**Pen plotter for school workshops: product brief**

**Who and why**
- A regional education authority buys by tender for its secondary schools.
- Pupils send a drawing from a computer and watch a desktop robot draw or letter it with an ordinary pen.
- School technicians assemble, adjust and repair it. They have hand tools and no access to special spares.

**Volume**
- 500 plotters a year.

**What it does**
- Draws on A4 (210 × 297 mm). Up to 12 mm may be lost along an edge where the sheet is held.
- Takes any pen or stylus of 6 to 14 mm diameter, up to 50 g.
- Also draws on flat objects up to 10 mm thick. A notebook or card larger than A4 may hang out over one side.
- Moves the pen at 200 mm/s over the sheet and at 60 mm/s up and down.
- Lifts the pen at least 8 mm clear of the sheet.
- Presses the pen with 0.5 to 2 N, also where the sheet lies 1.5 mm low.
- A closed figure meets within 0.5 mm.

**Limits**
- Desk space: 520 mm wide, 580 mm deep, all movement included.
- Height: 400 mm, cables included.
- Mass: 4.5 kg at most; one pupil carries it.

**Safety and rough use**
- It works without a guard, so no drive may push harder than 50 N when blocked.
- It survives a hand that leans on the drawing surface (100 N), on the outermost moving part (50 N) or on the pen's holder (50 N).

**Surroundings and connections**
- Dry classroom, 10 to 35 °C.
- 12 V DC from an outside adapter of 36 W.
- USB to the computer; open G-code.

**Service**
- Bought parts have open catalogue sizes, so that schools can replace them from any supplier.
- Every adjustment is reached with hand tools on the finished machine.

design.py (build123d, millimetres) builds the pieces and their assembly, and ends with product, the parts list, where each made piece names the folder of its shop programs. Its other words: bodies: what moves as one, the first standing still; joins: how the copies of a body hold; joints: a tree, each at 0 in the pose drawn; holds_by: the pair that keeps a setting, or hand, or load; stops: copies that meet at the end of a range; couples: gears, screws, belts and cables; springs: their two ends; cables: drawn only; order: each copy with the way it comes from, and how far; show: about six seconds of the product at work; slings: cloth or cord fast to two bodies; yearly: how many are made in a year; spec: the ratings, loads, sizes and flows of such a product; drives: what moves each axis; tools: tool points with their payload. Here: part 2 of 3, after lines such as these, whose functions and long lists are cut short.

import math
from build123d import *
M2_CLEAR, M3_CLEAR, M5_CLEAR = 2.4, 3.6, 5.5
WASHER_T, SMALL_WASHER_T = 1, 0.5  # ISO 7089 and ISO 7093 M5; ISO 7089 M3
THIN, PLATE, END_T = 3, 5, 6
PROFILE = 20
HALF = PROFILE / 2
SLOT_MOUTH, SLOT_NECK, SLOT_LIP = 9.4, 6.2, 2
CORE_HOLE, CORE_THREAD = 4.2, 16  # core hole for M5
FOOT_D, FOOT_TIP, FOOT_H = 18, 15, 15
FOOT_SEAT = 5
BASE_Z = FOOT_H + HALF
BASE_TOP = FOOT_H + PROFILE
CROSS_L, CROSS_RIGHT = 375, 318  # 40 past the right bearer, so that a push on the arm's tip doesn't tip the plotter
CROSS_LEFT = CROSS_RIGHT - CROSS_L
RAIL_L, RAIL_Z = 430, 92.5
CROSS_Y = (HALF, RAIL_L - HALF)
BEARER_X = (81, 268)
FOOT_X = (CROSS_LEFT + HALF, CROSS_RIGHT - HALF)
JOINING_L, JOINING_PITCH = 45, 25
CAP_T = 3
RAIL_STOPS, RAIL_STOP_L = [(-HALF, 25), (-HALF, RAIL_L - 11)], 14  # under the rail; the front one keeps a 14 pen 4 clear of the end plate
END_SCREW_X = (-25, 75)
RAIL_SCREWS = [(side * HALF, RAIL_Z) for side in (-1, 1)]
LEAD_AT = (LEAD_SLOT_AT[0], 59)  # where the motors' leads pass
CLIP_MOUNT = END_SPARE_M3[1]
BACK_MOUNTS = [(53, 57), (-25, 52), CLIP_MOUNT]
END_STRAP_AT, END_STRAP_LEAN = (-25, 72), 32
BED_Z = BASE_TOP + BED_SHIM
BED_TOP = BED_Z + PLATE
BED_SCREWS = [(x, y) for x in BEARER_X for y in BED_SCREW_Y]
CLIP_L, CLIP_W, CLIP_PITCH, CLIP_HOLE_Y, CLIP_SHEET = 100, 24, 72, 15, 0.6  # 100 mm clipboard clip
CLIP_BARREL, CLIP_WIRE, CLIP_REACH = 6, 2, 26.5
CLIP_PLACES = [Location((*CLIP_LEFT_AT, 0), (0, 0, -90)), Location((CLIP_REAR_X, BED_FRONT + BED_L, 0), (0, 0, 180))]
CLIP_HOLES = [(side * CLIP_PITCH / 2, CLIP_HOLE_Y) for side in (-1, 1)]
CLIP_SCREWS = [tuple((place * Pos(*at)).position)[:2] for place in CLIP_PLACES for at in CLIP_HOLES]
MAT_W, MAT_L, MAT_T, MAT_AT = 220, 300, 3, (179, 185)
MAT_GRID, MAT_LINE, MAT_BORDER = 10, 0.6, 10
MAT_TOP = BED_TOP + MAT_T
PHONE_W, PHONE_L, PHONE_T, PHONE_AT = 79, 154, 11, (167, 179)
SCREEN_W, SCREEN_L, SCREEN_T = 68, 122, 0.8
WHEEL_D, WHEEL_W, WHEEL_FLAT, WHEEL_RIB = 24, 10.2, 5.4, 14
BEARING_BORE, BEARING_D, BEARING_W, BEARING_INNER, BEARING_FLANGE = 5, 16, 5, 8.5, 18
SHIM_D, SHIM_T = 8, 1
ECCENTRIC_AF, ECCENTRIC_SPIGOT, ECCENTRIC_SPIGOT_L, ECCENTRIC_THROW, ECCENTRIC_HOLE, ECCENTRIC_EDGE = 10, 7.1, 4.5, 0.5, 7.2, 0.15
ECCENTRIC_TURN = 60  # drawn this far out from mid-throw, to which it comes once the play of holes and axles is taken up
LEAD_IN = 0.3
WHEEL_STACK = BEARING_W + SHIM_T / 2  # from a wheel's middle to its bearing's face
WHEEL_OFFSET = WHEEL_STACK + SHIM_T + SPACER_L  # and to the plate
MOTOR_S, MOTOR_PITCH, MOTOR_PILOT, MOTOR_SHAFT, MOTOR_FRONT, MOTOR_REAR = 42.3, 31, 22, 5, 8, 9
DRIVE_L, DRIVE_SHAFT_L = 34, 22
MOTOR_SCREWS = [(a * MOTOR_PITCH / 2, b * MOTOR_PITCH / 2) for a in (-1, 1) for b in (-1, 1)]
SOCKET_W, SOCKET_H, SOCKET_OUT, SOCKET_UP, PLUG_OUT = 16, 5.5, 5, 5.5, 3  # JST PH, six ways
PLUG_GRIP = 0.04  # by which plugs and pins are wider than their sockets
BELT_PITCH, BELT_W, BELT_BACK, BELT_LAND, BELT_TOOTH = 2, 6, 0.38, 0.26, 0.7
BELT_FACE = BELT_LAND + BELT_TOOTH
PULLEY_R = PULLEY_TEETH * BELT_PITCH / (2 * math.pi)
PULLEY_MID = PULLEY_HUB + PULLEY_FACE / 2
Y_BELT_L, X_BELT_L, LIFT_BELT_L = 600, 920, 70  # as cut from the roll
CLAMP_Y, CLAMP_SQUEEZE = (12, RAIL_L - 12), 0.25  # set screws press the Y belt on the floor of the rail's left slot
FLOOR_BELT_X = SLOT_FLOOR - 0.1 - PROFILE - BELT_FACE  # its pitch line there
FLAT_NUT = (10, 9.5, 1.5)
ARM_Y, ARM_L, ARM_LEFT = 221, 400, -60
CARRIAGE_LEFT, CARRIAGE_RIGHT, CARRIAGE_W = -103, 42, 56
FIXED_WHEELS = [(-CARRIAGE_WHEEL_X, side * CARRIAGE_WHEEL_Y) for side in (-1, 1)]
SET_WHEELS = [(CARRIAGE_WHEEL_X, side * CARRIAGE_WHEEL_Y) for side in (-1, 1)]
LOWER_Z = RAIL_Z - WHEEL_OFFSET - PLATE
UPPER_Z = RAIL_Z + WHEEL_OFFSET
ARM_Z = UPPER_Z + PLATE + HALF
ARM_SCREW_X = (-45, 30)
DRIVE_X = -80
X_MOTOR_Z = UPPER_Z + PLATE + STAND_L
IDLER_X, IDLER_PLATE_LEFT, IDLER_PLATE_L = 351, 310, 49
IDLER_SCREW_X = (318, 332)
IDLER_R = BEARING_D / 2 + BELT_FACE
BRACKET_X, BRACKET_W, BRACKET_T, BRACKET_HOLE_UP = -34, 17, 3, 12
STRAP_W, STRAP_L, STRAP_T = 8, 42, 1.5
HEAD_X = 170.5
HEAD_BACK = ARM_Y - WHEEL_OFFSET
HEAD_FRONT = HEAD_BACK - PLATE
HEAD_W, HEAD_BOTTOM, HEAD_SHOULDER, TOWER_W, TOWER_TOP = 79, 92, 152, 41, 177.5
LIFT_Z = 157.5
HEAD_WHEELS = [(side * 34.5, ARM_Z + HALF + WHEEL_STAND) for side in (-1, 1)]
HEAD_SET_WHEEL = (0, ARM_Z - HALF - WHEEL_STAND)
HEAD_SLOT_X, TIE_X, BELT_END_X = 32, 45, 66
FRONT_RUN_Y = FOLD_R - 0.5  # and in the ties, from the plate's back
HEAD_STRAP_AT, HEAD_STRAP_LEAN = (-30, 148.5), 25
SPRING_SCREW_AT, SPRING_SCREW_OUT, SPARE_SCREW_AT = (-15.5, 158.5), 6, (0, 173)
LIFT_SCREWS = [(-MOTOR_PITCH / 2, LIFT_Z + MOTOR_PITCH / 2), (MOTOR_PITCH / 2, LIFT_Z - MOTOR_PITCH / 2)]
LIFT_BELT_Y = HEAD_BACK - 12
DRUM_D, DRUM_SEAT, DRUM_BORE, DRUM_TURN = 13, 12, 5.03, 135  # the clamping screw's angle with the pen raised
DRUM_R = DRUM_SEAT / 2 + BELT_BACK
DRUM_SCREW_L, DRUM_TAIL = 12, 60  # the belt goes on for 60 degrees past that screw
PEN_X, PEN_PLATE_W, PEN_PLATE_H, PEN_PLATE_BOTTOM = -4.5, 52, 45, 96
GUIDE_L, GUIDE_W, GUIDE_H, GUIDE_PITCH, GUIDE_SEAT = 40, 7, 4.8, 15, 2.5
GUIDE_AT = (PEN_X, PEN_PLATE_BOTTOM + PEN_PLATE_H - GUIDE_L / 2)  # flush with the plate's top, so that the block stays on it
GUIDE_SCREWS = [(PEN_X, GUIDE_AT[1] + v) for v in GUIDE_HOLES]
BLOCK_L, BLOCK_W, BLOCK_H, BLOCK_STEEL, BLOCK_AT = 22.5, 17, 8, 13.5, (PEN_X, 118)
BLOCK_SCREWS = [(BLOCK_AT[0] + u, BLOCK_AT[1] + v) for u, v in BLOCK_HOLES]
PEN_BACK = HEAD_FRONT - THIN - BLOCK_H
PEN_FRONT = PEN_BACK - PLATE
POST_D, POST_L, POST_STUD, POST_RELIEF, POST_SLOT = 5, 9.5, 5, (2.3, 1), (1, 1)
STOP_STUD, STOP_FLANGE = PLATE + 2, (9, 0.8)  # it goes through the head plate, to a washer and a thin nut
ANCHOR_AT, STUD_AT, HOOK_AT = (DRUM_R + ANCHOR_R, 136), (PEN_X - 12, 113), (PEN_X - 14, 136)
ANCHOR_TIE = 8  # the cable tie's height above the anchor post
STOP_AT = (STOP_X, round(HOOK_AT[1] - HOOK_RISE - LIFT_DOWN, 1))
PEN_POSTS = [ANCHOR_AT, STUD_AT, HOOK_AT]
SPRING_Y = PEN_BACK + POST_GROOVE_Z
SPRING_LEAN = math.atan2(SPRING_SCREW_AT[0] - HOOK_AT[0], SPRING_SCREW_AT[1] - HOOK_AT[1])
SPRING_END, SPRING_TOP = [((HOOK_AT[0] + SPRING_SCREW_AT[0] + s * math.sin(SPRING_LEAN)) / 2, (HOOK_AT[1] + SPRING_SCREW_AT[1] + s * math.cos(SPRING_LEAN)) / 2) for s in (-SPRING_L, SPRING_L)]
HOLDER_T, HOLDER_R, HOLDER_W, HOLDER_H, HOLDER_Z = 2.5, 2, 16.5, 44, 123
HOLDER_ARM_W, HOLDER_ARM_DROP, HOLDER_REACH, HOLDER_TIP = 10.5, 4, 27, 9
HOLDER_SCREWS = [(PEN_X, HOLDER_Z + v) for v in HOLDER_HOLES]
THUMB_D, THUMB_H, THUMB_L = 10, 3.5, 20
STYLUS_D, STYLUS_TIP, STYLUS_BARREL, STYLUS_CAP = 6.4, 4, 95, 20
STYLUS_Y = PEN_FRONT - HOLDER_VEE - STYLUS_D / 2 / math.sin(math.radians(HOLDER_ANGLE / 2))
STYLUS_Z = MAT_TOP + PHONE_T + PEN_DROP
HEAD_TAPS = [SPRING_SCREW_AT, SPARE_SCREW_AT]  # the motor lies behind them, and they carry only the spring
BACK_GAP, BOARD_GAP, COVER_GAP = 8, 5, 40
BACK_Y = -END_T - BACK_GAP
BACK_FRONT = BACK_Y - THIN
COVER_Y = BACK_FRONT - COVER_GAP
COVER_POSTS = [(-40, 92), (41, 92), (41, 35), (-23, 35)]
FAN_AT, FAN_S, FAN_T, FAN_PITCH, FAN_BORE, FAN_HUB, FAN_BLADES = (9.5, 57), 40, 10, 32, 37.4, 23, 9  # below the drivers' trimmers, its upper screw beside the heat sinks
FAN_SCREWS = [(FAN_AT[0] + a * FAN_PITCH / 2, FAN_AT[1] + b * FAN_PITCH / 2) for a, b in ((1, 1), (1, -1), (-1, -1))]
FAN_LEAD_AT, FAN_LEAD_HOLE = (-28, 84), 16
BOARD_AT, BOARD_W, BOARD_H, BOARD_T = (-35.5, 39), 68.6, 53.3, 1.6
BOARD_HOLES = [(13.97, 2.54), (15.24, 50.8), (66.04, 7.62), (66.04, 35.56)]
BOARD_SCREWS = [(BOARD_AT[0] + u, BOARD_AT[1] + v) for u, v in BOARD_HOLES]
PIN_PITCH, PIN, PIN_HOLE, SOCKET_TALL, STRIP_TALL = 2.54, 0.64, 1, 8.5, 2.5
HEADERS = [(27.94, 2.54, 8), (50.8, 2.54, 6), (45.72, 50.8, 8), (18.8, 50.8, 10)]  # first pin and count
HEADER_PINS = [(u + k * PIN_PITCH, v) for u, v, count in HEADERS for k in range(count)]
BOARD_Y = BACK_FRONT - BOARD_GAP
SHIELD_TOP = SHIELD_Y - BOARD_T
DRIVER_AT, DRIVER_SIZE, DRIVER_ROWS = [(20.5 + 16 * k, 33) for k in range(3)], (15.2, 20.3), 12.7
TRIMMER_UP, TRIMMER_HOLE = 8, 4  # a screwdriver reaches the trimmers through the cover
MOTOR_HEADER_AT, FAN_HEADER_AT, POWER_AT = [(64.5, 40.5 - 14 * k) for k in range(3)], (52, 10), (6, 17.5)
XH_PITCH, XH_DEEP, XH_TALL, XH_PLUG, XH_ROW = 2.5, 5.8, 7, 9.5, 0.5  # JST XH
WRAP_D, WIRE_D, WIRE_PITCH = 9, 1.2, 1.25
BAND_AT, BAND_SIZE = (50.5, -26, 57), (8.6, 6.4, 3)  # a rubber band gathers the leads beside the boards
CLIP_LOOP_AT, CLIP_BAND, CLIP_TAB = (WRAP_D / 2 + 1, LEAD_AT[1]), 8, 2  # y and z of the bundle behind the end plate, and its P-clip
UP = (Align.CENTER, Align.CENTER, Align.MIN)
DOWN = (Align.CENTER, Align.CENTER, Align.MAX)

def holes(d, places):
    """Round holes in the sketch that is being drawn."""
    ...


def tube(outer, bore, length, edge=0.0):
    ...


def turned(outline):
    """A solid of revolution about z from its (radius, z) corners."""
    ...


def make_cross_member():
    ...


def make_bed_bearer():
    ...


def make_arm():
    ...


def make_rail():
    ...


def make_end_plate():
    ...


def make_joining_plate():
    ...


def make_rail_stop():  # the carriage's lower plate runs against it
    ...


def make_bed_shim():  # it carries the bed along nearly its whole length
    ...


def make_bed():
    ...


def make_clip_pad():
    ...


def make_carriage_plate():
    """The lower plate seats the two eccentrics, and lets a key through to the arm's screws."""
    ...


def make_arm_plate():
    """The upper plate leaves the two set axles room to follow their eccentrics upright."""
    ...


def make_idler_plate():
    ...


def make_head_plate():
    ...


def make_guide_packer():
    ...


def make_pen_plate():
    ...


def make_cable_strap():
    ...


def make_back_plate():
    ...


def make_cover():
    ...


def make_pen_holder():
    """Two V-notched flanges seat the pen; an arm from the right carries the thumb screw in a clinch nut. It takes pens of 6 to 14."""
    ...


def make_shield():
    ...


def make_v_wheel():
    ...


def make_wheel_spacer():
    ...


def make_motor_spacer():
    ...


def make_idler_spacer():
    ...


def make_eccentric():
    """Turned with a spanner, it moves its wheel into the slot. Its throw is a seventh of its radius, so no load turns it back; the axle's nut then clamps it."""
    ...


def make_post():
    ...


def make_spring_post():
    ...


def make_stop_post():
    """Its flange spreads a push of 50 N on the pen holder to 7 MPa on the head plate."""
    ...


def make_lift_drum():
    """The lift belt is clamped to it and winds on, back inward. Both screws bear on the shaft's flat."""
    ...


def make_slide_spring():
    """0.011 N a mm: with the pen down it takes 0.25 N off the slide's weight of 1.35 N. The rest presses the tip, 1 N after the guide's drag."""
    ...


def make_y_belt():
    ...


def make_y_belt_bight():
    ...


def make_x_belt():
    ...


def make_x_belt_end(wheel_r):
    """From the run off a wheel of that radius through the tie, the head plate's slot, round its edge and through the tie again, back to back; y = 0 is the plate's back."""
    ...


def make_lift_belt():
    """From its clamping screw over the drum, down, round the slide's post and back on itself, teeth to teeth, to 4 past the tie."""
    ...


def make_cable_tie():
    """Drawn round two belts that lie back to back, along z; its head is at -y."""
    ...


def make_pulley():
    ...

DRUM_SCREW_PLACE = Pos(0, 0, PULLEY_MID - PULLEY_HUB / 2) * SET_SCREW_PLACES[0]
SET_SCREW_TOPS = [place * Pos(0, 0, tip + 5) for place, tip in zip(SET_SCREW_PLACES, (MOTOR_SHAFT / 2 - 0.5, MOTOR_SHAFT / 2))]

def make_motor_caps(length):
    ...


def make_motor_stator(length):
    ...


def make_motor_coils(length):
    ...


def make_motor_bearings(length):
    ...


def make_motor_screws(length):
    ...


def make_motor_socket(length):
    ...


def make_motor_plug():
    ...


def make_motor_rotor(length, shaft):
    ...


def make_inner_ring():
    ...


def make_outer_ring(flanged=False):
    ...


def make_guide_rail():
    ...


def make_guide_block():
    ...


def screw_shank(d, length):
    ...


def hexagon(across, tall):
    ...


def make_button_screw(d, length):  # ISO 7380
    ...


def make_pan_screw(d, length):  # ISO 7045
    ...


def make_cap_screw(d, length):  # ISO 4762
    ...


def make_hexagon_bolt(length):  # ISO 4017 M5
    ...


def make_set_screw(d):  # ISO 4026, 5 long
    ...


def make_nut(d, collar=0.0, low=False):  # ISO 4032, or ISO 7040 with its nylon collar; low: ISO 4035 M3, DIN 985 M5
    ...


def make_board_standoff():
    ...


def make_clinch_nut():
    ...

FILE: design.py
def make_slot_nut(d):
    """Hammer nut for slot 6: its shoulders lie under the lips, the profile's face is z = 0 and the slot runs along x."""
    with BuildPart() as nut:
        with BuildSketch(Plane.YZ):
            with Locations((0, -SLOT_LIP)):
                Polygon((-5, 0), (-5, -1.6), (-3.5, -3.1), (3.5, -3.1), (5, -1.6), (5, 0), (2.9, 0), (2.9, 1.3), (-2.9, 1.3), (-2.9, 0), align=None)
        extrude(amount=2.9, both=True)
        Hole(d / 2)
    return nut.part


def make_flat_nut():
    """Flat T-nut for slot 6, placed as the hammer nut is: the belt passes under it."""
    with BuildPart() as nut:
        with Locations((0, 0, -SLOT_LIP)):
            Box(*FLAT_NUT, align=DOWN)
            Cylinder(SLOT_NECK / 2 - 0.1, 1.5, align=UP)
        Hole(5 / 2)
    return nut.part


def make_thumb_screw():
    with BuildPart() as screw:
        add(screw_shank(3, THUMB_L))
        with BuildSketch():
            Circle(THUMB_D / 2)
            with PolarLocations(THUMB_D / 2, 30):
                Rectangle(0.4, 0.4, rotation=45, mode=Mode.SUBTRACT)
        extrude(amount=THUMB_H)
    return screw.part


def make_cover_post():
    with BuildPart() as standoff:
        add(hexagon(5.5, COVER_GAP))
        with Locations((0, 0, 0), (0, 0, COVER_GAP)):
            Hole(3 / 2, 8)
    return standoff.part


# ---------------------------------------------------------------- other bought parts

def make_foot():
    with BuildPart() as foot:
        Cone(FOOT_TIP / 2, FOOT_D / 2, FOOT_H, align=UP)
        fillet(foot.edges().group_by(Axis.Z)[0], 1.5)
        Hole(4.3 / 2)
        Hole(9 / 2, FOOT_H - FOOT_SEAT)
    return foot.part


def make_end_cap():
    with BuildPart() as cap:
        with BuildSketch():
            RectangleRounded(PROFILE, PROFILE, 1)
        extrude(amount=CAP_T)
        Cylinder(CORE_HOLE / 2 - 0.3, 7, align=DOWN)
        with Locations(*[(0, 0, -z) for z in (2.5, 4, 5.5)]):  # barbs of 4.6, drawn as the core hole squeezes them
            Cone(CORE_HOLE / 2 - 0.3, CORE_HOLE / 2 + 0.04, 0.8, align=DOWN)
            Cylinder(CORE_HOLE / 2 + 0.04, 0.5, align=UP)
        with PolarLocations(HALF - SLOT_LIP - 0.4, 4):
            Box(1.6, SLOT_NECK - 0.1, 3, align=DOWN)  # lugs in the slots
    return cap.part


def make_corner_bracket():
    with BuildPart() as bracket:
        with BuildSketch(Plane.YZ):
            Polygon((0, 0), (PROFILE, 0), (PROFILE, BRACKET_T), (BRACKET_T, PROFILE), (0, PROFILE), align=None)
        extrude(amount=BRACKET_W / 2, both=True)
        with Locations((0, BRACKET_T, BRACKET_T)):
            Box(BRACKET_W - 4, PROFILE, PROFILE, align=(Align.CENTER, Align.MIN, Align.MIN), mode=Mode.SUBTRACT)
        with Locations((0, HALF, 0)):
            Hole(M5_CLEAR / 2, BRACKET_T)
        with Locations(Location((0, 0, BRACKET_HOLE_UP), (90, 0, 0))):
            Hole(M3_CLEAR / 2, BRACKET_T)
    return bracket.part


def make_cable_clip():  # nylon P-clip
    y, z = CLIP_LOOP_AT[0], CLIP_LOOP_AT[1] - CLIP_MOUNT[1]
    with BuildPart() as clip:
        with BuildSketch(Plane.YZ):
            with Locations((0, z)):
                Rectangle(CLIP_TAB, CLIP_BAND / 2 - z, align=Align.MIN)
            with Locations((y, z)):
                Circle(y)
                Circle(WRAP_D / 2, mode=Mode.SUBTRACT)
        extrude(amount=CLIP_BAND / 2, both=True)
        with Locations(Rot(90, 0, 0)):
            Hole(M3_CLEAR / 2, CLIP_TAB)
    return clip.part


def make_lead_band():
    return tube(*BAND_SIZE, LEAD_IN)


CLIP_AXIS = (0, CLIP_BARREL / 2, CLIP_SHEET + CLIP_BARREL / 2)


def make_clip_base():
    with BuildPart() as base:
        with BuildSketch():
            with Locations((0, CLIP_BARREL / 2)):
                RectangleRounded(CLIP_L - 6, CLIP_W - CLIP_BARREL / 2, 1.5, align=(Align.CENTER, Align.MIN))
            holes(M3_CLEAR, CLIP_HOLES)
        extrude(amount=CLIP_SHEET)
        with BuildSketch(Plane.YZ):  # the rolled barrel that holds the spring
            with Locations(CLIP_AXIS[1:]):
                Circle(CLIP_BARREL / 2)
                Rectangle(CLIP_BARREL / 2 + 1.5, CLIP_BARREL / 2 + CLIP_SHEET, align=(Align.MIN, Align.MAX))
                Circle(CLIP_WIRE / 2 + 0.1, mode=Mode.SUBTRACT)
        extrude(amount=CLIP_L / 2 - 5, both=True)
    return base.part


def make_clip_bail():
    _, y, z = CLIP_AXIS
    end, low = CLIP_L / 2 - 1.5, CLIP_WIRE / 2
    half = [(end - 15, y, z), (end, y, z), (end, CLIP_REACH, low), (16, CLIP_REACH, low), (9, CLIP_REACH, low + 3.5)]
    with BuildPart() as bail:
        with BuildLine() as path:
            FilletPolyline(*half, *[(-u, v, w) for u, v, w in half[::-1]], radius=2.5)
        with BuildSketch(Plane(half[0], z_dir=(1, 0, 0))):
            Circle(CLIP_WIRE / 2)
        sweep(path=path.wire())
    return bail.part


def make_mat():
    """Its grid is a scale: lines 10 apart, and rays at 30, 45, 60 and 75 degrees from the rear left corner."""
    wide, long = MAT_W - 2 * MAT_BORDER, MAT_L - 2 * MAT_BORDER
    with BuildSketch() as grid:
        with GridLocations(MAT_GRID, 1, wide // MAT_GRID + 1, 1):
            Rectangle(MAT_LINE, long + MAT_LINE)
        with GridLocations(1, MAT_GRID, 1, long // MAT_GRID + 1):
            Rectangle(wide + MAT_LINE, MAT_LINE)
        with Locations(*[Location((-wide / 2, long / 2), -angle) for angle in (30, 45, 60, 75)]):
            Rectangle(2 * long, MAT_LINE, align=(Align.MIN, Align.CENTER))
        Rectangle(wide + MAT_LINE, long + MAT_LINE, mode=Mode.INTERSECT)
        for x, y, columns, rows in ((wide / 2 - 25, long / 2 - 25, 5, 5), (15 - wide / 2, 45 - long / 2, 3, 9)):  # plain fields
            with Locations((x, y)):
                Rectangle(columns * MAT_GRID - MAT_LINE, rows * MAT_GRID - MAT_LINE, mode=Mode.SUBTRACT)
    with BuildPart() as mat:
        with BuildSketch():
            RectangleRounded(MAT_W, MAT_L, 8)
        extrude(amount=MAT_T)
        extrude(Pos(0, 0, MAT_T) * grid.sketch, amount=-0.3, dir=(0, 0, 1), mode=Mode.SUBTRACT)
    return mat.part


def make_phone():
    with BuildPart() as phone:
        with BuildSketch():
            RectangleRounded(PHONE_W, PHONE_L, 12)
        extrude(amount=PHONE_T)
        fillet(phone.edges().filter_by(Plane.XY), 3)
        with BuildSketch(Plane.XY.offset(PHONE_T)):
            Rectangle(SCREEN_W, SCREEN_L)
            with Locations((0, -SCREEN_L / 2 - 6.5)):
                SlotOverall(16, 6)
        extrude(amount=-SCREEN_T, mode=Mode.SUBTRACT)
        with BuildSketch(Plane((0, -PHONE_L / 2, PHONE_T / 2), (1, 0, 0), (0, -1, 0))):  # socket, jack and speaker
            SlotOverall(11, 4)
            with Locations((-20, 0)):
                Circle(2.2)
            with Locations((19, 0)):
                SlotOverall(13, 2.5)
        extrude(amount=-3, mode=Mode.SUBTRACT)
    return phone.part


def make_phone_screen():
    with BuildPart() as screen:
        Box(SCREEN_W, SCREEN_L, SCREEN_T, align=DOWN)
    return screen.part


def make_stylus_barrel():
    with BuildPart() as barrel:
        with Locations((0, 0, STYLUS_TIP)):
            Cylinder(STYLUS_D / 2, STYLUS_BARREL, align=UP)
    return barrel.part


def make_stylus_ends():
    top = STYLUS_TIP + STYLUS_BARREL
    with BuildPart() as ends:
        Cylinder(STYLUS_D / 2 - 0.2, STYLUS_TIP, align=UP)
        fillet(ends.edges().group_by(Axis.Z)[0], 2.6)
        add(turned([(0, top), (STYLUS_D / 2 - 0.2, top), (2.4, top + STYLUS_CAP / 2), (0.9, top + STYLUS_CAP), (0, top + STYLUS_CAP)]))
    return ends.part


def make_fan_frame():
    with BuildPart() as frame:
        with BuildSketch():
            RectangleRounded(FAN_S, FAN_S, 3.4)
            Circle(FAN_BORE / 2, mode=Mode.SUBTRACT)
            with GridLocations(FAN_PITCH, FAN_PITCH, 2, 2):
                Circle(M3_CLEAR / 2, mode=Mode.SUBTRACT)
        extrude(amount=FAN_T)
        with BuildSketch():
            Circle(FAN_HUB / 2)
            with PolarLocations((FAN_BORE + FAN_HUB) / 4, 3, start_angle=180):
                Rectangle((FAN_BORE - FAN_HUB) / 2 + 1, 3)
        extrude(amount=2)
    return frame.part


def make_fan_rotor():
    low, high = 2.4, FAN_T - 0.5
    with BuildPart() as rotor:
        with Locations((0, 0, (low + high) / 2)):
            with PolarLocations((FAN_BORE + FAN_HUB) / 4 - 1, FAN_BLADES):
                Box((FAN_BORE - FAN_HUB) / 2 + 2, 9, 0.7, rotation=(42, 0, 0))
            Cylinder(FAN_BORE / 2 - 0.6, high - low, mode=Mode.INTERSECT)
            Cylinder(FAN_HUB / 2, high - low)
    return rotor.part


def pin_strips(tall):
    """The bodies of the four Uno headers."""
    with BuildPart() as strips:
        for u, v, count in HEADERS:
            with Locations((u + (count - 1) * PIN_PITCH / 2, v)):
                Box(count * PIN_PITCH, PIN_PITCH, tall, align=UP)
    return strips.part


def make_control_board():
    with BuildPart() as board:
        with BuildSketch():
            RectangleRounded(BOARD_W, BOARD_H, 1, align=Align.MIN)
            holes(3.2, BOARD_HOLES)
        extrude(amount=BOARD_T)
    return board.part


def make_control_parts():
    """Headers, processor and power socket of the control board, on z = 0."""
    with BuildPart() as parts:
        add(pin_strips(SOCKET_TALL))
        with Locations(*[(u, v, SOCKET_TALL) for u, v in HEADER_PINS]):
            Box(PIN - PLUG_GRIP, PIN, 6.5, align=DOWN, mode=Mode.SUBTRACT)
        with Locations((46, 16.5)):
            Box(35, 8, 5, align=UP)
        with Locations((4.5, 7.6)):
            Box(13, 9, 10.5, align=UP)
        with Locations(Location((-2, 7.6, 6), (0, 90, 0))):
            Hole(3.1, 9)
    return parts.part


def make_control_usb():
    """USB type B socket and reset button."""
    with BuildPart() as usb:
        with Locations((1.8, 38.1)):
            Box(16, 12, 10.5, align=UP)
        with Locations((-6.2, 38.1, 5.5)):
            Box(18, 8.4, 7.8, mode=Mode.SUBTRACT)
        with Locations((6, 49.5)):
            Box(6, 6, 3, align=UP)
            Cylinder(1.6, 4, align=UP)
    return usb.part


def make_shield_strips():
    with BuildPart() as strips:
        add(pin_strips(STRIP_TALL))
        with Locations(*HEADER_PINS):
            Box(PIN, PIN, 2 * STRIP_TALL, mode=Mode.SUBTRACT)
    return strips.part


def make_shield_pins():
    with BuildPart() as pins:
        with Locations(*[(u, v, -6) for u, v in HEADER_PINS]):
            Box(PIN, PIN, 6 + STRIP_TALL + BOARD_T + 1.5, align=UP)
    return pins.part


def make_driver_socket():
    with BuildPart() as socket:
        with GridLocations(DRIVER_ROWS, 1, 2, 1):
            Box(PIN_PITCH, 8 * PIN_PITCH, SOCKET_TALL, align=UP)
        with Locations((0, 0, SOCKET_TALL)):
            with GridLocations(DRIVER_ROWS, PIN_PITCH, 2, 8):
                Box(PIN - PLUG_GRIP, PIN, 6.5, align=DOWN, mode=Mode.SUBTRACT)
    return socket.part


def make_driver():  # A4988 carrier with its pins, chip and trimmer
    with BuildPart() as driver:
        with GridLocations(DRIVER_ROWS, PIN_PITCH, 2, 8):
            Box(PIN, PIN, 6, align=DOWN)
        with GridLocations(DRIVER_ROWS, 1, 2, 1):
            Box(2.4, DRIVER_SIZE[1], STRIP_TALL, align=UP)
        with Locations((0, 0, STRIP_TALL)):
            Box(*DRIVER_SIZE, BOARD_T, align=UP)
            Box(5, 5, BOARD_T + 1, align=UP)
        with Locations((0, TRIMMER_UP, STRIP_TALL)):  # the trimmer marks the end with the DIR pin, which goes in uppermost
            Cylinder(1.5, BOARD_T + 1.2, align=UP)
    return driver.part


def make_heat_sink():
    with BuildPart() as sink:
        Box(9, 9, 1.2, align=UP)
        with GridLocations(2.05, 1, 5, 1):
            Box(0.8, 9, 5, align=UP)
    return sink.part


def make_header(ways):  # JST XH, its row along y
    with BuildPart() as header:
        Box(XH_DEEP, (ways + 1) * XH_PITCH, XH_TALL, align=UP)
        with Locations((0, 0, 2)):
            add(make_header_plug(ways, grip=0), mode=Mode.SUBTRACT)
    return header.part


def make_header_plug(ways, grip=PLUG_GRIP):
    with BuildPart() as plug:
        Box(XH_DEEP - 1.6, (ways + 1) * XH_PITCH - 1.6 + grip, XH_PLUG - 2, align=UP)
        with Locations((-XH_DEEP / 2 + 0.8, 0)):
            Box(1.6, 1, XH_PLUG - 2, align=UP)  # key
    return plug.part


def make_power_socket():  # for a 5.5 x 2.1 plug
    with BuildPart() as socket:
        Box(14, 9, 11, align=UP)
        with Locations(Location((-7, 0, 6.5), (0, 90, 0))):
            Hole(3.15, 9)
            Cylinder(1, 9, align=UP)
    return socket.part


# ---------------------------------------------------------------- places

def front(x, y, z, turn=0):
    """Its z axis points to the viewer."""
    return Pos(x, y, z) * Rot(90, 0, 0) * Rot(0, 0, turn)


def rear(x, y, z, turn=0):
    return Pos(x, y, z) * Rot(-90, 0, 0) * Rot(0, 0, turn)


def under(x, y, z, turn=0):
    return Pos(x, y, z) * Rot(180, 0, 0) * Rot(0, 0, turn)


def on_head(at, y, turn=0):
    return front(HEAD_X + at[0], y, at[1], turn)


def behind_head(at, y, turn=0):
    return rear(HEAD_X + at[0], y, at[1], turn)


def on_shield(at, up=0):
    return front(BOARD_AT[0] + at[0], SHIELD_TOP - up, BOARD_AT[1] + at[1])


ALONG_X = Rot(0, 90, 0)
JOININGS = [(x, y + way * JOINING_PITCH / 2, way) for y, way in zip(CROSS_Y, (1, -1)) for x in BEARER_X]
JOINING_SCREWS = [*[(x, y, 0) for y in CROSS_Y for x in BEARER_X], *[(x, y + way * JOINING_PITCH / 2, 90) for x, y, way in JOININGS]]
FEET = [(x, y) for y in CROSS_Y for x in FOOT_X]
END_FACES = [(front, 0, -1), (rear, RAIL_L, 1)]  # how a screw stands, the frame's face, and the way outward
CARRIAGE_AXLES = [Pos(x, ARM_Y + y, RAIL_Z) for x, y in FIXED_WHEELS + SET_WHEELS]
HEAD_AXLES = [behind_head(at, ARM_Y) for at in (*HEAD_WHEELS, HEAD_SET_WHEEL)]
AXLES = CARRIAGE_AXLES + HEAD_AXLES
AXLE_ENDS = [axle * Pos(0, 0, z) for axles, z in ((CARRIAGE_AXLES, WHEEL_OFFSET + PLATE), (HEAD_AXLES, WHEEL_STACK + SHIM_T)) for axle in axles]
WHEEL_BEARINGS = [axle * Pos(0, 0, z) for axle in AXLES for z in (-WHEEL_STACK, SHIM_T / 2)]
IDLER_BEARINGS = [Pos(IDLER_X, ARM_Y, ARM_Z - BEARING_W), under(IDLER_X, ARM_Y, ARM_Z + BEARING_W)]
Y_MOTOR = Pos(DRIVE_X, ARM_Y, LOWER_Z)
X_MOTOR = under(DRIVE_X, ARM_Y, X_MOTOR_Z, 90)
LIFT_MOTOR = on_head((0, LIFT_Z), HEAD_BACK, -90)
DRIVES = [Y_MOTOR, X_MOTOR, LIFT_MOTOR]
PLUGS = [motor * Pos(0, -MOTOR_S / 2, SOCKET_UP - DRIVE_L) for motor in DRIVES]
PULLEYS = [Pos(DRIVE_X, ARM_Y, RAIL_Z - PULLEY_MID), Pos(DRIVE_X, ARM_Y, ARM_Z - PULLEY_MID) * Rot(0, 0, -90), on_head((0, LIFT_Z), LIFT_BELT_Y + PULLEY_MID, DRUM_TURN - 90)]
ROTORS = [Y_MOTOR, X_MOTOR * Rot(0, 0, 180), LIFT_MOTOR * Rot(0, 0, DRUM_TURN)]
DRUM_SCREW = PULLEYS[2] * DRUM_SCREW_PLACE
BELT_ENDS = [Pos(HEAD_X, HEAD_BACK, ARM_Z) * Rot(0, turn, 0) for turn in (0, 180)]
CLAMPS = [Location((-PROFILE, y, RAIL_Z), (0, -90, 90)) for y in CLAMP_Y]
CLAMP_SCREW_TOP = 5 - PROFILE - FLOOR_BELT_X + BELT_BACK - CLAMP_SQUEEZE
TIES = [*[end * Pos(TIE_X, FRONT_RUN_Y - BELT_BACK - 0.01, 0) * ALONG_X for end in BELT_ENDS], on_head((DRUM_R + BELT_FACE + 0.01, ANCHOR_AT[1] + ANCHOR_TIE), LIFT_BELT_Y) * Rot(0, 0, 90) * ALONG_X]
STRAPS = [front(BRACKET_X, ARM_Y - HALF, ARM_Z + HALF + BRACKET_HOLE_UP, -6), on_head(HEAD_STRAP_AT, HEAD_FRONT, HEAD_STRAP_LEAN), front(END_STRAP_AT[0], STRAP_T, END_STRAP_AT[1], END_STRAP_LEAN)]
CLIPS = [Pos(0, 0, BED_TOP + THIN) * place for place in CLIP_PLACES]
CONTROL = front(BOARD_AT[0], BOARD_Y, BOARD_AT[1])
FAN = front(FAN_AT[0], COVER_Y - THIN, FAN_AT[1])
STYLUS = Pos(HEAD_X + PEN_X, STYLUS_Y, STYLUS_Z)

if __name__ == "__main__":
    cross_member, bed_bearer, end_plate, joining_plate = make_cross_member(), make_bed_bearer(), make_end_plate(), make_joining_plate()
    clip_pad, strap, v_wheel, wheel_spacer, eccentric = make_clip_pad(), make_cable_strap(), make_v_wheel(), make_wheel_spacer(), make_eccentric()
    motor_spacer, plain_post, pulley, set_screw, tie = make_motor_spacer(), make_post(), make_pulley(), make_set_screw(3), make_cable_tie()
    foot, end_cap, clip_base, clip_bail, cover_post, motor_plug = make_foot(), make_end_cap(), make_clip_base(), make_clip_bail(), make_cover_post(), make_motor_plug()
    inner_ring, outer_ring, flanged_ring, shim = make_inner_ring(), make_outer_ring(), make_outer_ring(flanged=True), tube(SHIM_D, BEARING_BORE + 0.1, SHIM_T)
    caps, stator, coils, bearings = make_motor_caps(DRIVE_L), make_motor_stator(DRIVE_L), make_motor_coils(DRIVE_L), make_motor_bearings(DRIVE_L)
    case_screws, socket, rotor = make_motor_screws(DRIVE_L), make_motor_socket(DRIVE_L), make_motor_rotor(DRIVE_L, DRIVE_SHAFT_L)
    driver_socket, driver, heat_sink, header, header_plug = make_driver_socket(), make_driver(), make_heat_sink(), make_header(4), make_header_plug(4)
    button = {size: make_button_screw(*size) for size in ((3, 6), (3, 10), (5, 8), (5, 10), (5, 12), (5, 20), (5, 25), (5, 35), (5, 45))}
    pan = {size: make_pan_screw(*size) for size in ((2, 10), (3, 4), (3, 8), (3, 10), (3, 12), (3, 16), (3, 20), (3, 30), (4, 10))}
    cap = {size: make_cap_screw(*size) for size in ((2, 6), (2.5, 4), (3, 8))}
    slot_nut = {d: make_slot_nut(d) for d in (3, 4, 5)}
    nut_m3, lock_nut_m3, lock_nut, washer = make_nut(3), make_nut(3, 1.6), make_nut(5, 1.5), tube(10, 5.3, WASHER_T)
    bed_shim, back_spacer, board_standoff, standoff_nut = make_bed_shim(), tube(6, 3.2, BACK_GAP), make_board_standoff(), make_nut(2.5)
    rail_stop, large_washer, thin_nut, flat_nut, clamp_screw = make_rail_stop(), tube(15, 5.3, WASHER_T), make_nut(3, low=True), make_flat_nut(), make_set_screw(5)

    assembly = Compound(children=[
        *[Pos(CROSS_LEFT, y, BASE_Z) * ALONG_X * cross_member for y in CROSS_Y],  # Cross member
        *[rear(x, PROFILE, BASE_Z) * bed_bearer for x in BEARER_X],  # Bed bearer
        *[Pos(x, y, FOOT_H - PLATE) * joining_plate for x, y, _ in JOININGS],  # Joining plate
        *[under(x, y, FOOT_H - PLATE) * button[5, 10] for x, y, _ in JOINING_SCREWS],  # Joining screw
        *[under(x, y, FOOT_H, turn) * slot_nut[5] for x, y, turn in JOINING_SCREWS],  # Joining nut
        *[Pos(x, y, 0) * foot for x, y in FEET],  # Foot
        *[under(x, y, FOOT_H - FOOT_SEAT) * pan[4, 10] for x, y in FEET],  # Foot screw
        *[under(x, y, FOOT_H) * slot_nut[4] for x, y in FEET],  # Foot nut
        *[Location((x, y, BASE_Z), (0, turn, 0)) * end_cap for x, turn in ((CROSS_LEFT, -90), (CROSS_RIGHT, 90)) for y in CROSS_Y],  # End cap
        *[front(0, y, 0) * end_plate for y in (0, RAIL_L + END_T)],  # End plate
        *[stand(x, y + way * END_T, BASE_Z) * washer for stand, y, way in END_FACES for x in END_SCREW_X],  # End plate washer
        *[stand(x, y + way * (END_T + WASHER_T), BASE_Z) * button[5, 12] for stand, y, way in END_FACES for x in END_SCREW_X],  # End plate screw
        *[stand(x, y, BASE_Z) * slot_nut[5] for stand, y, _ in END_FACES for x in END_SCREW_X],  # End plate nut
        rear(0, 0, RAIL_Z) * make_rail(),  # Rail-1
        *[stand(x, y + way * END_T, z) * washer for stand, y, way in END_FACES for x, z in RAIL_SCREWS],  # Rail washer
        *[stand(x, y + way * (END_T + WASHER_T), z) * button[5, 20] for stand, y, way in END_FACES for x, z in RAIL_SCREWS],  # Rail screw
        *[under(x, y, RAIL_Z - HALF, 90) * slot_nut[5] for x, y in RAIL_STOPS],  # Rail stop nut
        *[under(x, y, RAIL_Z - HALF) * rail_stop for x, y in RAIL_STOPS],  # Rail stop
        *[under(x, y, RAIL_Z - HALF - PLATE) * button[5, 10] for x, y in RAIL_STOPS],  # Rail stop screw
        Pos(0, 0, RAIL_Z) * make_y_belt(),  # Y belt-1
        *[place * flat_nut for place in CLAMPS],  # Clamp nut
        *[place * Pos(0, 0, CLAMP_SCREW_TOP) * clamp_screw for place in CLAMPS],  # Clamp screw
        Pos(0, 0, BED_Z) * make_bed(),  # Bed-1
        *[Pos(x, 0, BASE_TOP) * bed_shim for x in BEARER_X],  # Bed shim
        *[Pos(x, y, BED_TOP) * pan[3, 12] for x, y in BED_SCREWS],  # Bed screw
        *[Location((x, y, BASE_TOP), 90) * slot_nut[3] for x, y in BED_SCREWS],  # Bed nut
        *[place * Pos(0, 0, -THIN) * clip_pad for place in CLIPS],  # Clip pad
        *[place * clip_base for place in CLIPS],  # Clip base
        *[place * clip_bail for place in CLIPS],  # Clip bail
        *[Pos(x, y, BED_TOP + THIN + CLIP_SHEET) * pan[3, 12] for x, y in CLIP_SCREWS],  # Clip screw

        *[under(x, y, BED_Z) * nut_m3 for x, y in CLIP_SCREWS],  # Clip nut
        Pos(*MAT_AT, BED_TOP) * make_mat(),  # Mat-1
        Pos(*PHONE_AT, MAT_TOP) * make_phone(),  # Phone-1
        Pos(*PHONE_AT, MAT_TOP + PHONE_T) * make_phone_screen(),  # Phone screen-1

        *[axle * v_wheel for axle in AXLES],  # V-wheel
        *[place * outer_ring for place in WHEEL_BEARINGS],  # Wheel outer ring
        *[place * inner_ring for place in WHEEL_BEARINGS],  # Wheel inner ring
        *[axle * Pos(0, 0, z - SHIM_T / 2) * shim for axle in AXLES for z in (-WHEEL_STACK - SHIM_T / 2, 0, WHEEL_STACK + SHIM_T / 2)],  # Wheel shim
        *[axle * Rot(flip, 0, 0) * Pos(0, 0, -WHEEL_OFFSET) * wheel_spacer for axle, flips in zip(AXLES, ((0, 180), (0, 180), (180,), (180,), (0,), (0,))) for flip in flips],  # Wheel spacer
        *[axle * Rot(0, 0, turn) * Pos(-ECCENTRIC_THROW, 0, -WHEEL_OFFSET) * eccentric for axle, turn in ((AXLES[2], ECCENTRIC_TURN - 90), (AXLES[3], 90 - ECCENTRIC_TURN), (AXLES[6], 180 - ECCENTRIC_TURN))],  # Eccentric
        *[axle * under(0, 0, -WHEEL_OFFSET - PLATE - WASHER_T) * button[5, 45] for axle in CARRIAGE_AXLES],  # Carriage axle
        *[axle * under(0, 0, -WHEEL_OFFSET - PLATE - WASHER_T) * button[5, 35] for axle in HEAD_AXLES[:2]],  # Head axle
        HEAD_AXLES[2] * under(0, 0, -WHEEL_OFFSET - PLATE - WASHER_T) * make_hexagon_bolt(35),  # Set axle-1
        *[axle * under(0, 0, -WHEEL_OFFSET - PLATE) * washer for axle in AXLES[:6]],  # Axle washer
        HEAD_AXLES[2] * under(0, 0, -WHEEL_OFFSET - PLATE) * large_washer,  # Set axle washer-1
        *[place * washer for place in AXLE_ENDS],  # Nut washer
        *[place * Pos(0, 0, WASHER_T) * lock_nut for place in AXLE_ENDS],  # Axle nut

        *[place * caps for place in DRIVES],  # Motor caps
        *[place * stator for place in DRIVES],  # Motor stator
        *[place * coils for place in DRIVES],  # Motor coils
        *[place * bearings for place in DRIVES],  # Motor bearings
        *[place * case_screws for place in DRIVES],  # Motor case screws
        *[place * socket for place in DRIVES],  # Motor socket
        *[place * rotor for place in ROTORS],  # Motor rotor
        *[place * motor_plug for place in PLUGS],  # Motor plug
        *[place * pulley for place in PULLEYS[:2]],  # Pulley
        *[place * top * set_screw for place in PULLEYS[:2] for top in SET_SCREW_TOPS],  # Set screw
        PULLEYS[2] * make_lift_drum(),  # Lift drum-1
        PULLEYS[2] * SET_SCREW_TOPS[0] * set_screw,  # Set screw-5
        DRUM_SCREW * Pos(0, 0, MOTOR_SHAFT / 2 - 0.5 + DRUM_SCREW_L) * pan[3, DRUM_SCREW_L],  # Drum screw-1
        DRUM_SCREW * Pos(0, 0, DRUM_R + BELT_FACE) * nut_m3,  # Drum nut-1

        Pos(0, ARM_Y, LOWER_Z) * make_carriage_plate(),  # Carriage plate-1
        Pos(0, ARM_Y, UPPER_Z) * make_arm_plate(),  # Arm plate-1
        *[Pos(DRIVE_X + x, ARM_Y + y, LOWER_Z + PLATE) * cap[3, 8] for x, y in MOTOR_SCREWS],  # Y motor screw
        *[Pos(DRIVE_X + x, ARM_Y + y, UPPER_Z + PLATE) * motor_spacer for x, y in MOTOR_SCREWS],  # Motor spacer
        *[under(DRIVE_X + x, ARM_Y + y, UPPER_Z) * pan[3, 30] for x, y in MOTOR_SCREWS],  # X motor screw
        Pos(0, 0, RAIL_Z) * make_y_belt_bight(),  # Y belt bight-1
        Pos(ARM_LEFT, ARM_Y, ARM_Z) * ALONG_X * make_arm(),  # Arm-1
        *[under(x, ARM_Y, UPPER_Z) * large_washer for x in ARM_SCREW_X],  # Arm washer
        *[under(x, ARM_Y, z) * button[5, 10] for places, z in ((ARM_SCREW_X, UPPER_Z - WASHER_T), (IDLER_SCREW_X, UPPER_Z)) for x in places],  # Arm screw
        *[under(x, ARM_Y, ARM_Z - HALF) * slot_nut[5] for x in ARM_SCREW_X + IDLER_SCREW_X],  # Arm nut
        Pos(IDLER_X, ARM_Y, UPPER_Z) * make_idler_plate(),  # Idler plate-1
        under(IDLER_X, ARM_Y, UPPER_Z) * button[5, 25],  # Idler axle-1
        Pos(IDLER_X, ARM_Y, UPPER_Z + PLATE) * make_idler_spacer(),  # Idler spacer-1
        *[place * flanged_ring for place in IDLER_BEARINGS],  # Idler outer ring
        *[place * inner_ring for place in IDLER_BEARINGS],  # Idler inner ring
        Pos(IDLER_X, ARM_Y, ARM_Z + BEARING_W) * make_nut(5, 1.5, low=True),  # Idler nut-1
        Pos(0, ARM_Y, ARM_Z) * make_x_belt(),  # X belt-1
        Pos(BRACKET_X, ARM_Y - HALF, ARM_Z + HALF) * make_corner_bracket(),  # Corner bracket-1
        Pos(BRACKET_X, ARM_Y, ARM_Z + HALF + BRACKET_T) * button[5, 8],  # Bracket screw-1
        Pos(BRACKET_X, ARM_Y, ARM_Z + HALF) * slot_nut[5],  # Bracket nut-1
        *[place * strap for place in STRAPS],  # Cable strap
        STRAPS[0] * Pos(0, 0, STRAP_T) * pan[3, 10],  # Arm strap screw-1
        STRAPS[1] * Pos(0, 0, STRAP_T) * pan[3, 12],  # Head strap screw-1
        STRAPS[2] * under(0, 0, 0) * pan[3, 12],  # End strap screw-1
        *[place * lock_nut_m3 for place in (STRAPS[0] * under(0, 0, -BRACKET_T), STRAPS[1] * under(0, 0, -PLATE), STRAPS[2] * Pos(0, 0, STRAP_T + END_T))],  # Strap nut

        on_head((0, 0), HEAD_BACK) * make_head_plate(),  # Head plate-1
        *[on_head(at, HEAD_FRONT) * pan[3, 8] for at in LIFT_SCREWS],  # Lift motor screw
        on_head(SPRING_SCREW_AT, HEAD_FRONT - SPRING_SCREW_OUT) * pan[3, 10],  # Spring screw-1
        on_head(SPRING_SCREW_AT, HEAD_FRONT, -math.degrees(SPRING_LEAN)) * thin_nut,  # Spring nut-1
        on_head(SPARE_SCREW_AT, HEAD_FRONT) * pan[3, 4],  # Spare screw-1
        on_head(SPRING_END, SPRING_Y, -math.degrees(SPRING_LEAN)) * Rot(-90, 0, 0) * make_slide_spring(),  # Slide spring-1
        on_head(STOP_AT, HEAD_FRONT) * make_stop_post(),  # Stop post-1
        behind_head(STOP_AT, HEAD_BACK) * tube(7, 3.2, SMALL_WASHER_T),  # Stop washer-1
        behind_head(STOP_AT, HEAD_BACK + SMALL_WASHER_T) * thin_nut,  # Stop nut-1
        on_head((0, 0), LIFT_BELT_Y) * make_lift_belt(),  # Lift belt-1
        on_head((0, 0), HEAD_FRONT) * make_guide_packer(),  # Guide packer-1
        behind_head(BLOCK_AT, PEN_BACK) * make_guide_block(),  # Guide block-1
        *[behind_head(at, HEAD_BACK) * pan[2, 10] for at in BLOCK_SCREWS],  # Block screw
        BELT_ENDS[0] * make_x_belt_end(IDLER_R),  # X belt end-1
        BELT_ENDS[1] * make_x_belt_end(PULLEY_R),  # X belt start-1
        *[place * tie for place in TIES],  # Cable tie

        on_head((0, 0), PEN_BACK) * make_pen_plate(),  # Pen plate-1
        behind_head(GUIDE_AT, PEN_BACK) * make_guide_rail(),  # Guide rail-1
        *[behind_head(at, PEN_BACK + GUIDE_SEAT) * cap[2, 6] for at in GUIDE_SCREWS],  # Guide screw
        *[behind_head(at, PEN_BACK) * plain_post for at in (ANCHOR_AT, STUD_AT)],  # Post
        behind_head(HOOK_AT, PEN_BACK) * make_spring_post(),  # Spring post-1
        on_head((PEN_X, HOLDER_Z), PEN_FRONT) * make_pen_holder(),  # Pen holder-1
        *[on_head(at, PEN_FRONT - HOLDER_T) * button[3, 6] for at in HOLDER_SCREWS],  # Holder screw
        behind_head((PEN_X, HOLDER_Z - HOLDER_ARM_DROP), PEN_FRONT - HOLDER_REACH + HOLDER_T) * make_clinch_nut(),  # Thumb nut-1
        on_head((PEN_X, HOLDER_Z - HOLDER_ARM_DROP), STYLUS_Y - STYLUS_D / 2 - THUMB_L) * make_thumb_screw(),  # Thumb screw-1
        STYLUS * make_stylus_barrel(),  # Stylus-1
        STYLUS * make_stylus_ends(),  # Stylus ends-1

        front(0, BACK_Y, 0) * make_back_plate(),  # Back plate-1
        *[front(x, -END_T, z) * back_spacer for x, z in BACK_MOUNTS],  # Back spacer
        *[front(x, BACK_FRONT, z) * pan[3, 20] for x, z in BACK_MOUNTS[:2]],  # Back screw
        front(CLIP_MOUNT[0], BACK_FRONT, CLIP_MOUNT[1]) * make_pan_screw(3, 25),  # Cable clip screw-1
        *[rear(x, y, z) * nut_m3 for (x, z), y in zip(BACK_MOUNTS, (0, 0, CLIP_TAB))],  # Back nut
        Pos(CLIP_MOUNT[0], 0, CLIP_MOUNT[1]) * make_cable_clip(),  # Cable clip-1
        Pos(*BAND_AT) * Pos(0, 0, -BAND_SIZE[2] / 2) * make_lead_band(),  # Lead band-1
        *[front(x, BACK_FRONT, z) * board_standoff for x, z in BOARD_SCREWS],  # Board standoff
        *[rear(x, BACK_Y, z) * standoff_nut for x, z in BOARD_SCREWS],  # Standoff nut
        *[front(x, BOARD_Y - BOARD_T, z) * cap[2.5, 4] for x, z in BOARD_SCREWS],  # Board screw
        CONTROL * make_control_board(),  # Control board-1
        CONTROL * Pos(0, 0, BOARD_T) * make_control_parts(),  # Control board parts-1
        CONTROL * Pos(0, 0, BOARD_T) * make_control_usb(),  # Control board USB-1
        on_shield((0, 0), -BOARD_T) * make_shield(),  # Shield-1
        on_shield((0, 0), -BOARD_T - STRIP_TALL) * make_shield_strips(),  # Shield strips-1
        on_shield((0, 0), -BOARD_T - STRIP_TALL) * make_shield_pins(),  # Shield pins-1
        *[on_shield(at) * driver_socket for at in DRIVER_AT],  # Driver socket
        *[on_shield(at, SOCKET_TALL) * driver for at in DRIVER_AT],  # Driver
        *[on_shield(at, SOCKET_TALL + STRIP_TALL + BOARD_T + 1) * heat_sink for at in DRIVER_AT],  # Heat sink
        *[on_shield(at) * header for at in MOTOR_HEADER_AT],  # Motor header
        *[on_shield(at, 2) * header_plug for at in MOTOR_HEADER_AT],  # Header plug
        on_shield(FAN_HEADER_AT) * make_header(2),  # Fan header-1
        on_shield(FAN_HEADER_AT, 2) * make_header_plug(2),  # Fan plug-1
        on_shield(POWER_AT) * make_power_socket(),  # Power socket-1
        *[front(x, BACK_FRONT, z) * cover_post for x, z in COVER_POSTS],  # Cover post
        *[rear(x, BACK_Y, z) * button[3, 10] for x, z in COVER_POSTS],  # Post screw
        front(0, COVER_Y, 0) * make_cover(),  # Cover-1
        *[front(x, COVER_Y - THIN, z) * button[3, 10] for x, z in COVER_POSTS],  # Cover screw
        FAN * make_fan_frame(),  # Fan frame-1
        FAN * make_fan_rotor(),  # Fan rotor-1
        *[front(x, COVER_Y - THIN - FAN_T, z) * pan[3, 16] for x, z in FAN_SCREWS],  # Fan screw
        *[rear(x, COVER_Y, z) * nut_m3 for x, z in FAN_SCREWS],  # Fan nut
    ])


# ---------------------------------------------------------------- product

def copies(name, *numbers):
    return [f"{name}-{k}" for k in numbers]


def run(name, first, last):
    return copies(name, *range(first, last + 1))


def made(folder, material, finish, **more):
    return {"folder": folder, "material": material, "finish": finish, **more}


def bought(name, material, finish, grams, **more):
    return {"bought": name, "material": material, "finish": finish, "grams": grams, **more}


def threads(d, places, start, end, male=False):
    pitch = {2: 0.4, 2.5: 0.45, 3: 0.5, 4: 0.7, 5: 0.8}[d]
    return [{"male": male, "d": d, "pitch": pitch, "from": [x, y, start], "to": [x, y, end]} for x, y in places]


def put(names, way=None, travel=40, **more):
    names = [names] if isinstance(names, str) else names
    return {"put": names, "from": way, "travel": travel, **more} if way else {"put": names, **more}


def point(place, at=(0, 0, 0)):
    return [round(v, 3) for v in (place * Pos(*at)).position]


def pointing(place):
    return [round(v, 3) for v in place.z_axis.direction]


RIGHT, LEFT, BEHIND, BEFORE, ABOVE, BELOW = [1, 0, 0], [-1, 0, 0], [0, 1, 0], [0, -1, 0], [0, 0, 1], [0, 0, -1]
Y_RANGE = [y + way * (RAIL_STOP_L + CARRIAGE_W) / 2 - ARM_Y for (_, y), way in zip(RAIL_STOPS, (1, -1))]
X_RANGE = [CARRIAGE_RIGHT + HEAD_W / 2 - HEAD_X, round(IDLER_PLATE_LEFT - math.sqrt((WHEEL_D / 2) ** 2 - (UPPER_Z - HEAD_SET_WHEEL[1]) ** 2) - HEAD_X, 1)]

ACRYLIC, ANODISED, BLACK, WHITE = "#0d0d0f plastic", "#1c1c1e anodised", "black plastic", "white plastic"
DRIVE_MOTOR = "NEMA stepper motor 17, 42 x 34, D shaft 5, 0.26 N m, 1.3 A"
GUIDE = "profile rail and carriage miniature 7, standard, 40 long, 0.98 kN"
UNO = "controller board Uno R3, 5 V 0.25 W, USB type B"
FAN_UNIT = "axial fan 40 x 40 x 10, 12 V 1 W, 11 m3/h"
Y_BELT, X_BELT, Z_BELT = [f"timing belt GT2, 6 wide, open, {length} long" for length in (Y_BELT_L, X_BELT_L, LIFT_BELT_L)]
MOTOR_PARTS = ["caps", "stator", "coils", "bearings", "case screws", "socket"]
FLANGE_THREADS = threads(3, MOTOR_SCREWS, 0, -4.5)


def motor_pieces(piece, name, caps, stator, grams):
    looks = [("aluminium A380", caps), ("electrical steel M400-50A", stator), ("copper", "copper"), ("bearing steel 100Cr6", "steel"), ("mild steel S235", "zinc steel"), ("PA6", WHITE), ("steel C45", "steel")]
    return {f"{piece} {part}": bought(name, *look, g, **({"threads": FLANGE_THREADS} if part == "caps" else {})) for part, look, g in zip(MOTOR_PARTS + ["rotor"], looks, grams)}


def stator_copies(piece, k):
    return [f"{piece} {part}-{k}" for part in MOTOR_PARTS]


MOTORS = [stator_copies("Motor", k) for k in (1, 2, 3)]
ROTOR_COPIES = run("Motor rotor", 1, 3)
X_BELT_ENDS = ["X belt end-1", "X belt start-1"]
CONTROL_COPIES = ["Control board-1", "Control board parts-1", "Control board USB-1"]
SOLDERED = ["Shield pins-1", *run("Driver socket", 1, 3), *run("Motor header", 1, 3), "Fan header-1", "Power socket-1"]


def wheel_steps(k):
    rings = [[f"Wheel {ring} ring-{n}" for ring in ("outer", "inner")] for n in (2 * k - 1, 2 * k)]
    way = pointing(AXLES[k - 1])
    return {"group": f"wheel {k}", "steps": [put(f"V-wheel-{k}"), put(rings[0], [-v for v in way], 15), put(f"Wheel shim-{3 * k - 1}", way, 15), put(rings[1], way, 15)]}


def motor_steps(k):
    """The pulley goes onto the shaft, one set screw on the flat."""
    wheel, tops = (f"Pulley-{k + 1}", SET_SCREW_TOPS) if k < 2 else ("Lift drum-1", SET_SCREW_TOPS[:1])
    screws = [put(f"Set screw-{2 * k + 1 + n}", pointing(PULLEYS[k] * top), 12) for n, top in enumerate(tops)]
    return {"group": f"motor {k + 1}", "steps": [put(MOTORS[k] + [ROTOR_COPIES[k]]), put(wheel, pointing(ROTORS[k]), 25), *screws]}


def cable(d, finish, course):
    """Through (body, x, y, z) points, at each of them along a fifth entry, or the line from the point before to the one after."""
    places = [Vector(at[1:4]) for at in course]
    ways = [at[4] if len(at) > 4 else (places[min(k + 1, len(course) - 1)] - places[max(k - 1, 0)]).normalized() for k, at in enumerate(course)]
    return {"d": d, "finish": finish, "through": [[at[0], list(at[1:4]), [round(v, 3) for v in way]] for at, way in zip(course, ways)]}


def on(body, *points):
    return [(body, *at) for at in points]


ON_STRAPS = [[point(strap, (across, along, beside)) for along in (STRAP_L - 22, STRAP_L - 4)] for strap, across, beside in zip(STRAPS, (STRAP_W / 4, STRAP_W / 4, 0), (STRAP_T + WRAP_D / 2, -WRAP_D / 2, -WRAP_D / 2))]
CLIP_LOOP = [(CLIP_MOUNT[0] + side * CLIP_BAND / 2, *CLIP_LOOP_AT, LEFT) for side in (1, -1)]
# The end plate's strap sends the first arch up, above the carriage's way. From there to the fork at the carriage it is 390 long, which leaves it slack at the rear stop.
LOW_ARCH = on("frame", *CLIP_LOOP, (-2, 7, 59, LEFT), (-25, 9, 72), *ON_STRAPS[2], (-49, -15, 132), (-48, -42, 179), (-57, -25, 220), (-63, 15, 228)) + on("carriage", (-73, 105, 182), (-55, 186, 113))
Y_BRANCH = on("carriage", (-56, 185, 108), (-62, 182, 85), (-70, 176, 62))
RISER = on("carriage", (-55, 186, 113), (-42, 192, 126), *ON_STRAPS[0])
HIGH_ARCH = on("carriage", (-19, 204, 231), (4, 204, 300, (0.5, 0, 0.87))) + on("head", (69, 213, 294, (0.65, 0, -0.76)), (105, 212, 232), *ON_STRAPS[1][::-1])
CORES = ["black rubber", "#1c8a4a rubber", "#c8281e rubber", "#2448b4 rubber"]


def motor_lead(k, n):
    """Core n of motor k: from its plug on the shield, through the plates and along inside the wrap, to its pin on the motor."""
    x, y, z = point(on_shield(MOTOR_HEADER_AT[k], XH_PLUG), (0, (1.5 - n) * XH_PITCH, 0))
    a, b = (k - 1) * WIRE_PITCH, (1.5 - n) * WIRE_PITCH
    slot_x, slot_z = LEAD_AT[0] + a, LEAD_AT[1] + b
    band_x, band_y, band_z = BAND_AT[0] - b, BAND_AT[1] + a, BAND_AT[2]
    gathered = [(band_x - 3, -38, 73 - 2 * k - b, BEHIND), (band_x, band_y, band_z + 2, BELOW), (band_x, band_y, band_z - 2, BELOW), (44.5 + a, band_y - 1, 48 + b, LEFT)]
    start = on("frame", (x, y, z, BEFORE), (x + 8, y - 6 + a, z, RIGHT), *gathered, (slot_x, BACK_FRONT - 1, slot_z, BEHIND), (slot_x, 0, slot_z, BEHIND))
    wrapped = [(at[0], at[1], at[2] + a, at[3] + b, *at[4:]) for at in LOW_ARCH + (Y_BRANCH[1:], RISER[1:], RISER[1:] + HIGH_ARCH)[k]]
    body = ("carriage", "carriage", "head")[k]
    pin = point(PLUGS[k], ((n - 1.5) * 3, -SOCKET_OUT - PLUG_OUT, 0))
    inward = [round(v, 3) for v in PLUGS[k].y_axis.direction]
    end = ([(-76 + b, 178, 50)], [(-33, 214 + b, 184), (-38, ARM_Y + 2 * b, 168)], [(133, 216 + b, 162), (130, pin[1] - 6, pin[2] + 2)])[k]
    return cable(WIRE_D, CORES[n], start + wrapped + on(body, *end, (*pin, inward)))


def fan_lead(n):
    x, y, z = point(on_shield(FAN_HEADER_AT, XH_PLUG), (0, (0.5 - n) * XH_PITCH, 0))
    fan_x, a = FAN_AT[0] - FAN_S / 2, 1.4 * n
    course = [(fan_x, COVER_Y - THIN - 7, 66 + a, LEFT), (FAN_LEAD_AT[0] - 10 + a, COVER_Y - THIN - 6, 77, ABOVE), (FAN_LEAD_AT[0] - 4, COVER_Y - 1, 86 - a, BEHIND), (-5, COVER_Y + 4, 87 - a, RIGHT), (38, COVER_Y + 4, 85 - a, RIGHT), (58 - a, -48, 62, BELOW), (40, COVER_Y + 4, 43 + a, LEFT), (x + 6, COVER_Y + 4, z, LEFT), (x, y, z, BEHIND)]
    return cable(WIRE_D, (CORES[2], CORES[0])[n], on("frame", *course))


product = {
    "name": "A4 cantilever pen plotter",
    "yearly": 500,
    "pieces": {
        "Cross member": made("cross_member", "aluminium 6063-T6", ANODISED),
        "Bed bearer": made("bed_bearer", "aluminium 6063-T6", ANODISED),
        "Rail": made("rail", "aluminium 6063-T6", ANODISED),
        "Arm": made("arm", "aluminium 6063-T6", ANODISED),
        **{name: made(name.lower().replace(" ", "_"), "acrylic", ACRYLIC) for name in ("End plate", "Bed", "Bed shim", "Clip pad", "Carriage plate", "Arm plate", "Guide packer", "Back plate", "Cover")},
        **{name: made(name.lower().replace(" ", "_"), "aluminium 6061-T6", ANODISED) for name in ("Joining plate", "Rail stop", "Idler plate")},
        "Head plate": made("head_plate", "acrylic", ACRYLIC, threads=threads(3, HEAD_TAPS, 0, PLATE)),
        "Pen plate": made("pen_plate", "mild steel S235", "blackened steel", threads=threads(3, PEN_POSTS, 0, PLATE)),
        "Cable strap": made("cable_strap", "acetal (POM)", BLACK),
        "Pen holder": made("pen_holder", "structural steel S355", "blackened steel"),
        "V-wheel": made("v_wheel", "acetal (POM)", BLACK),
        "Wheel spacer": made("wheel_spacer", "aluminium 6061-T6", "aluminium"),
        "Eccentric": made("eccentric", "free-cutting steel 11SMnPb30", "zinc steel"),
        "Motor spacer": made("motor_spacer", "acetal (POM)", WHITE),
        "Idler spacer": made("idler_spacer", "brass C360", "brass"),
        **{name: made(name.lower().replace(" ", "_"), "free-cutting steel 11SMnPb30", "zinc steel", threads=threads(3, [(0, 0)], -POST_RELIEF[1], -stud, male=True)) for name, stud in (("Post", POST_STUD), ("Spring post", POST_STUD), ("Stop post", STOP_STUD))},
        "Lift drum": made("lift_drum", "aluminium 6061-T6", "aluminium"),
        "Slide spring": made("slide_spring", "stainless steel 304", "stainless steel"),
        "Shield": made("shield", "FR4", BLACK),
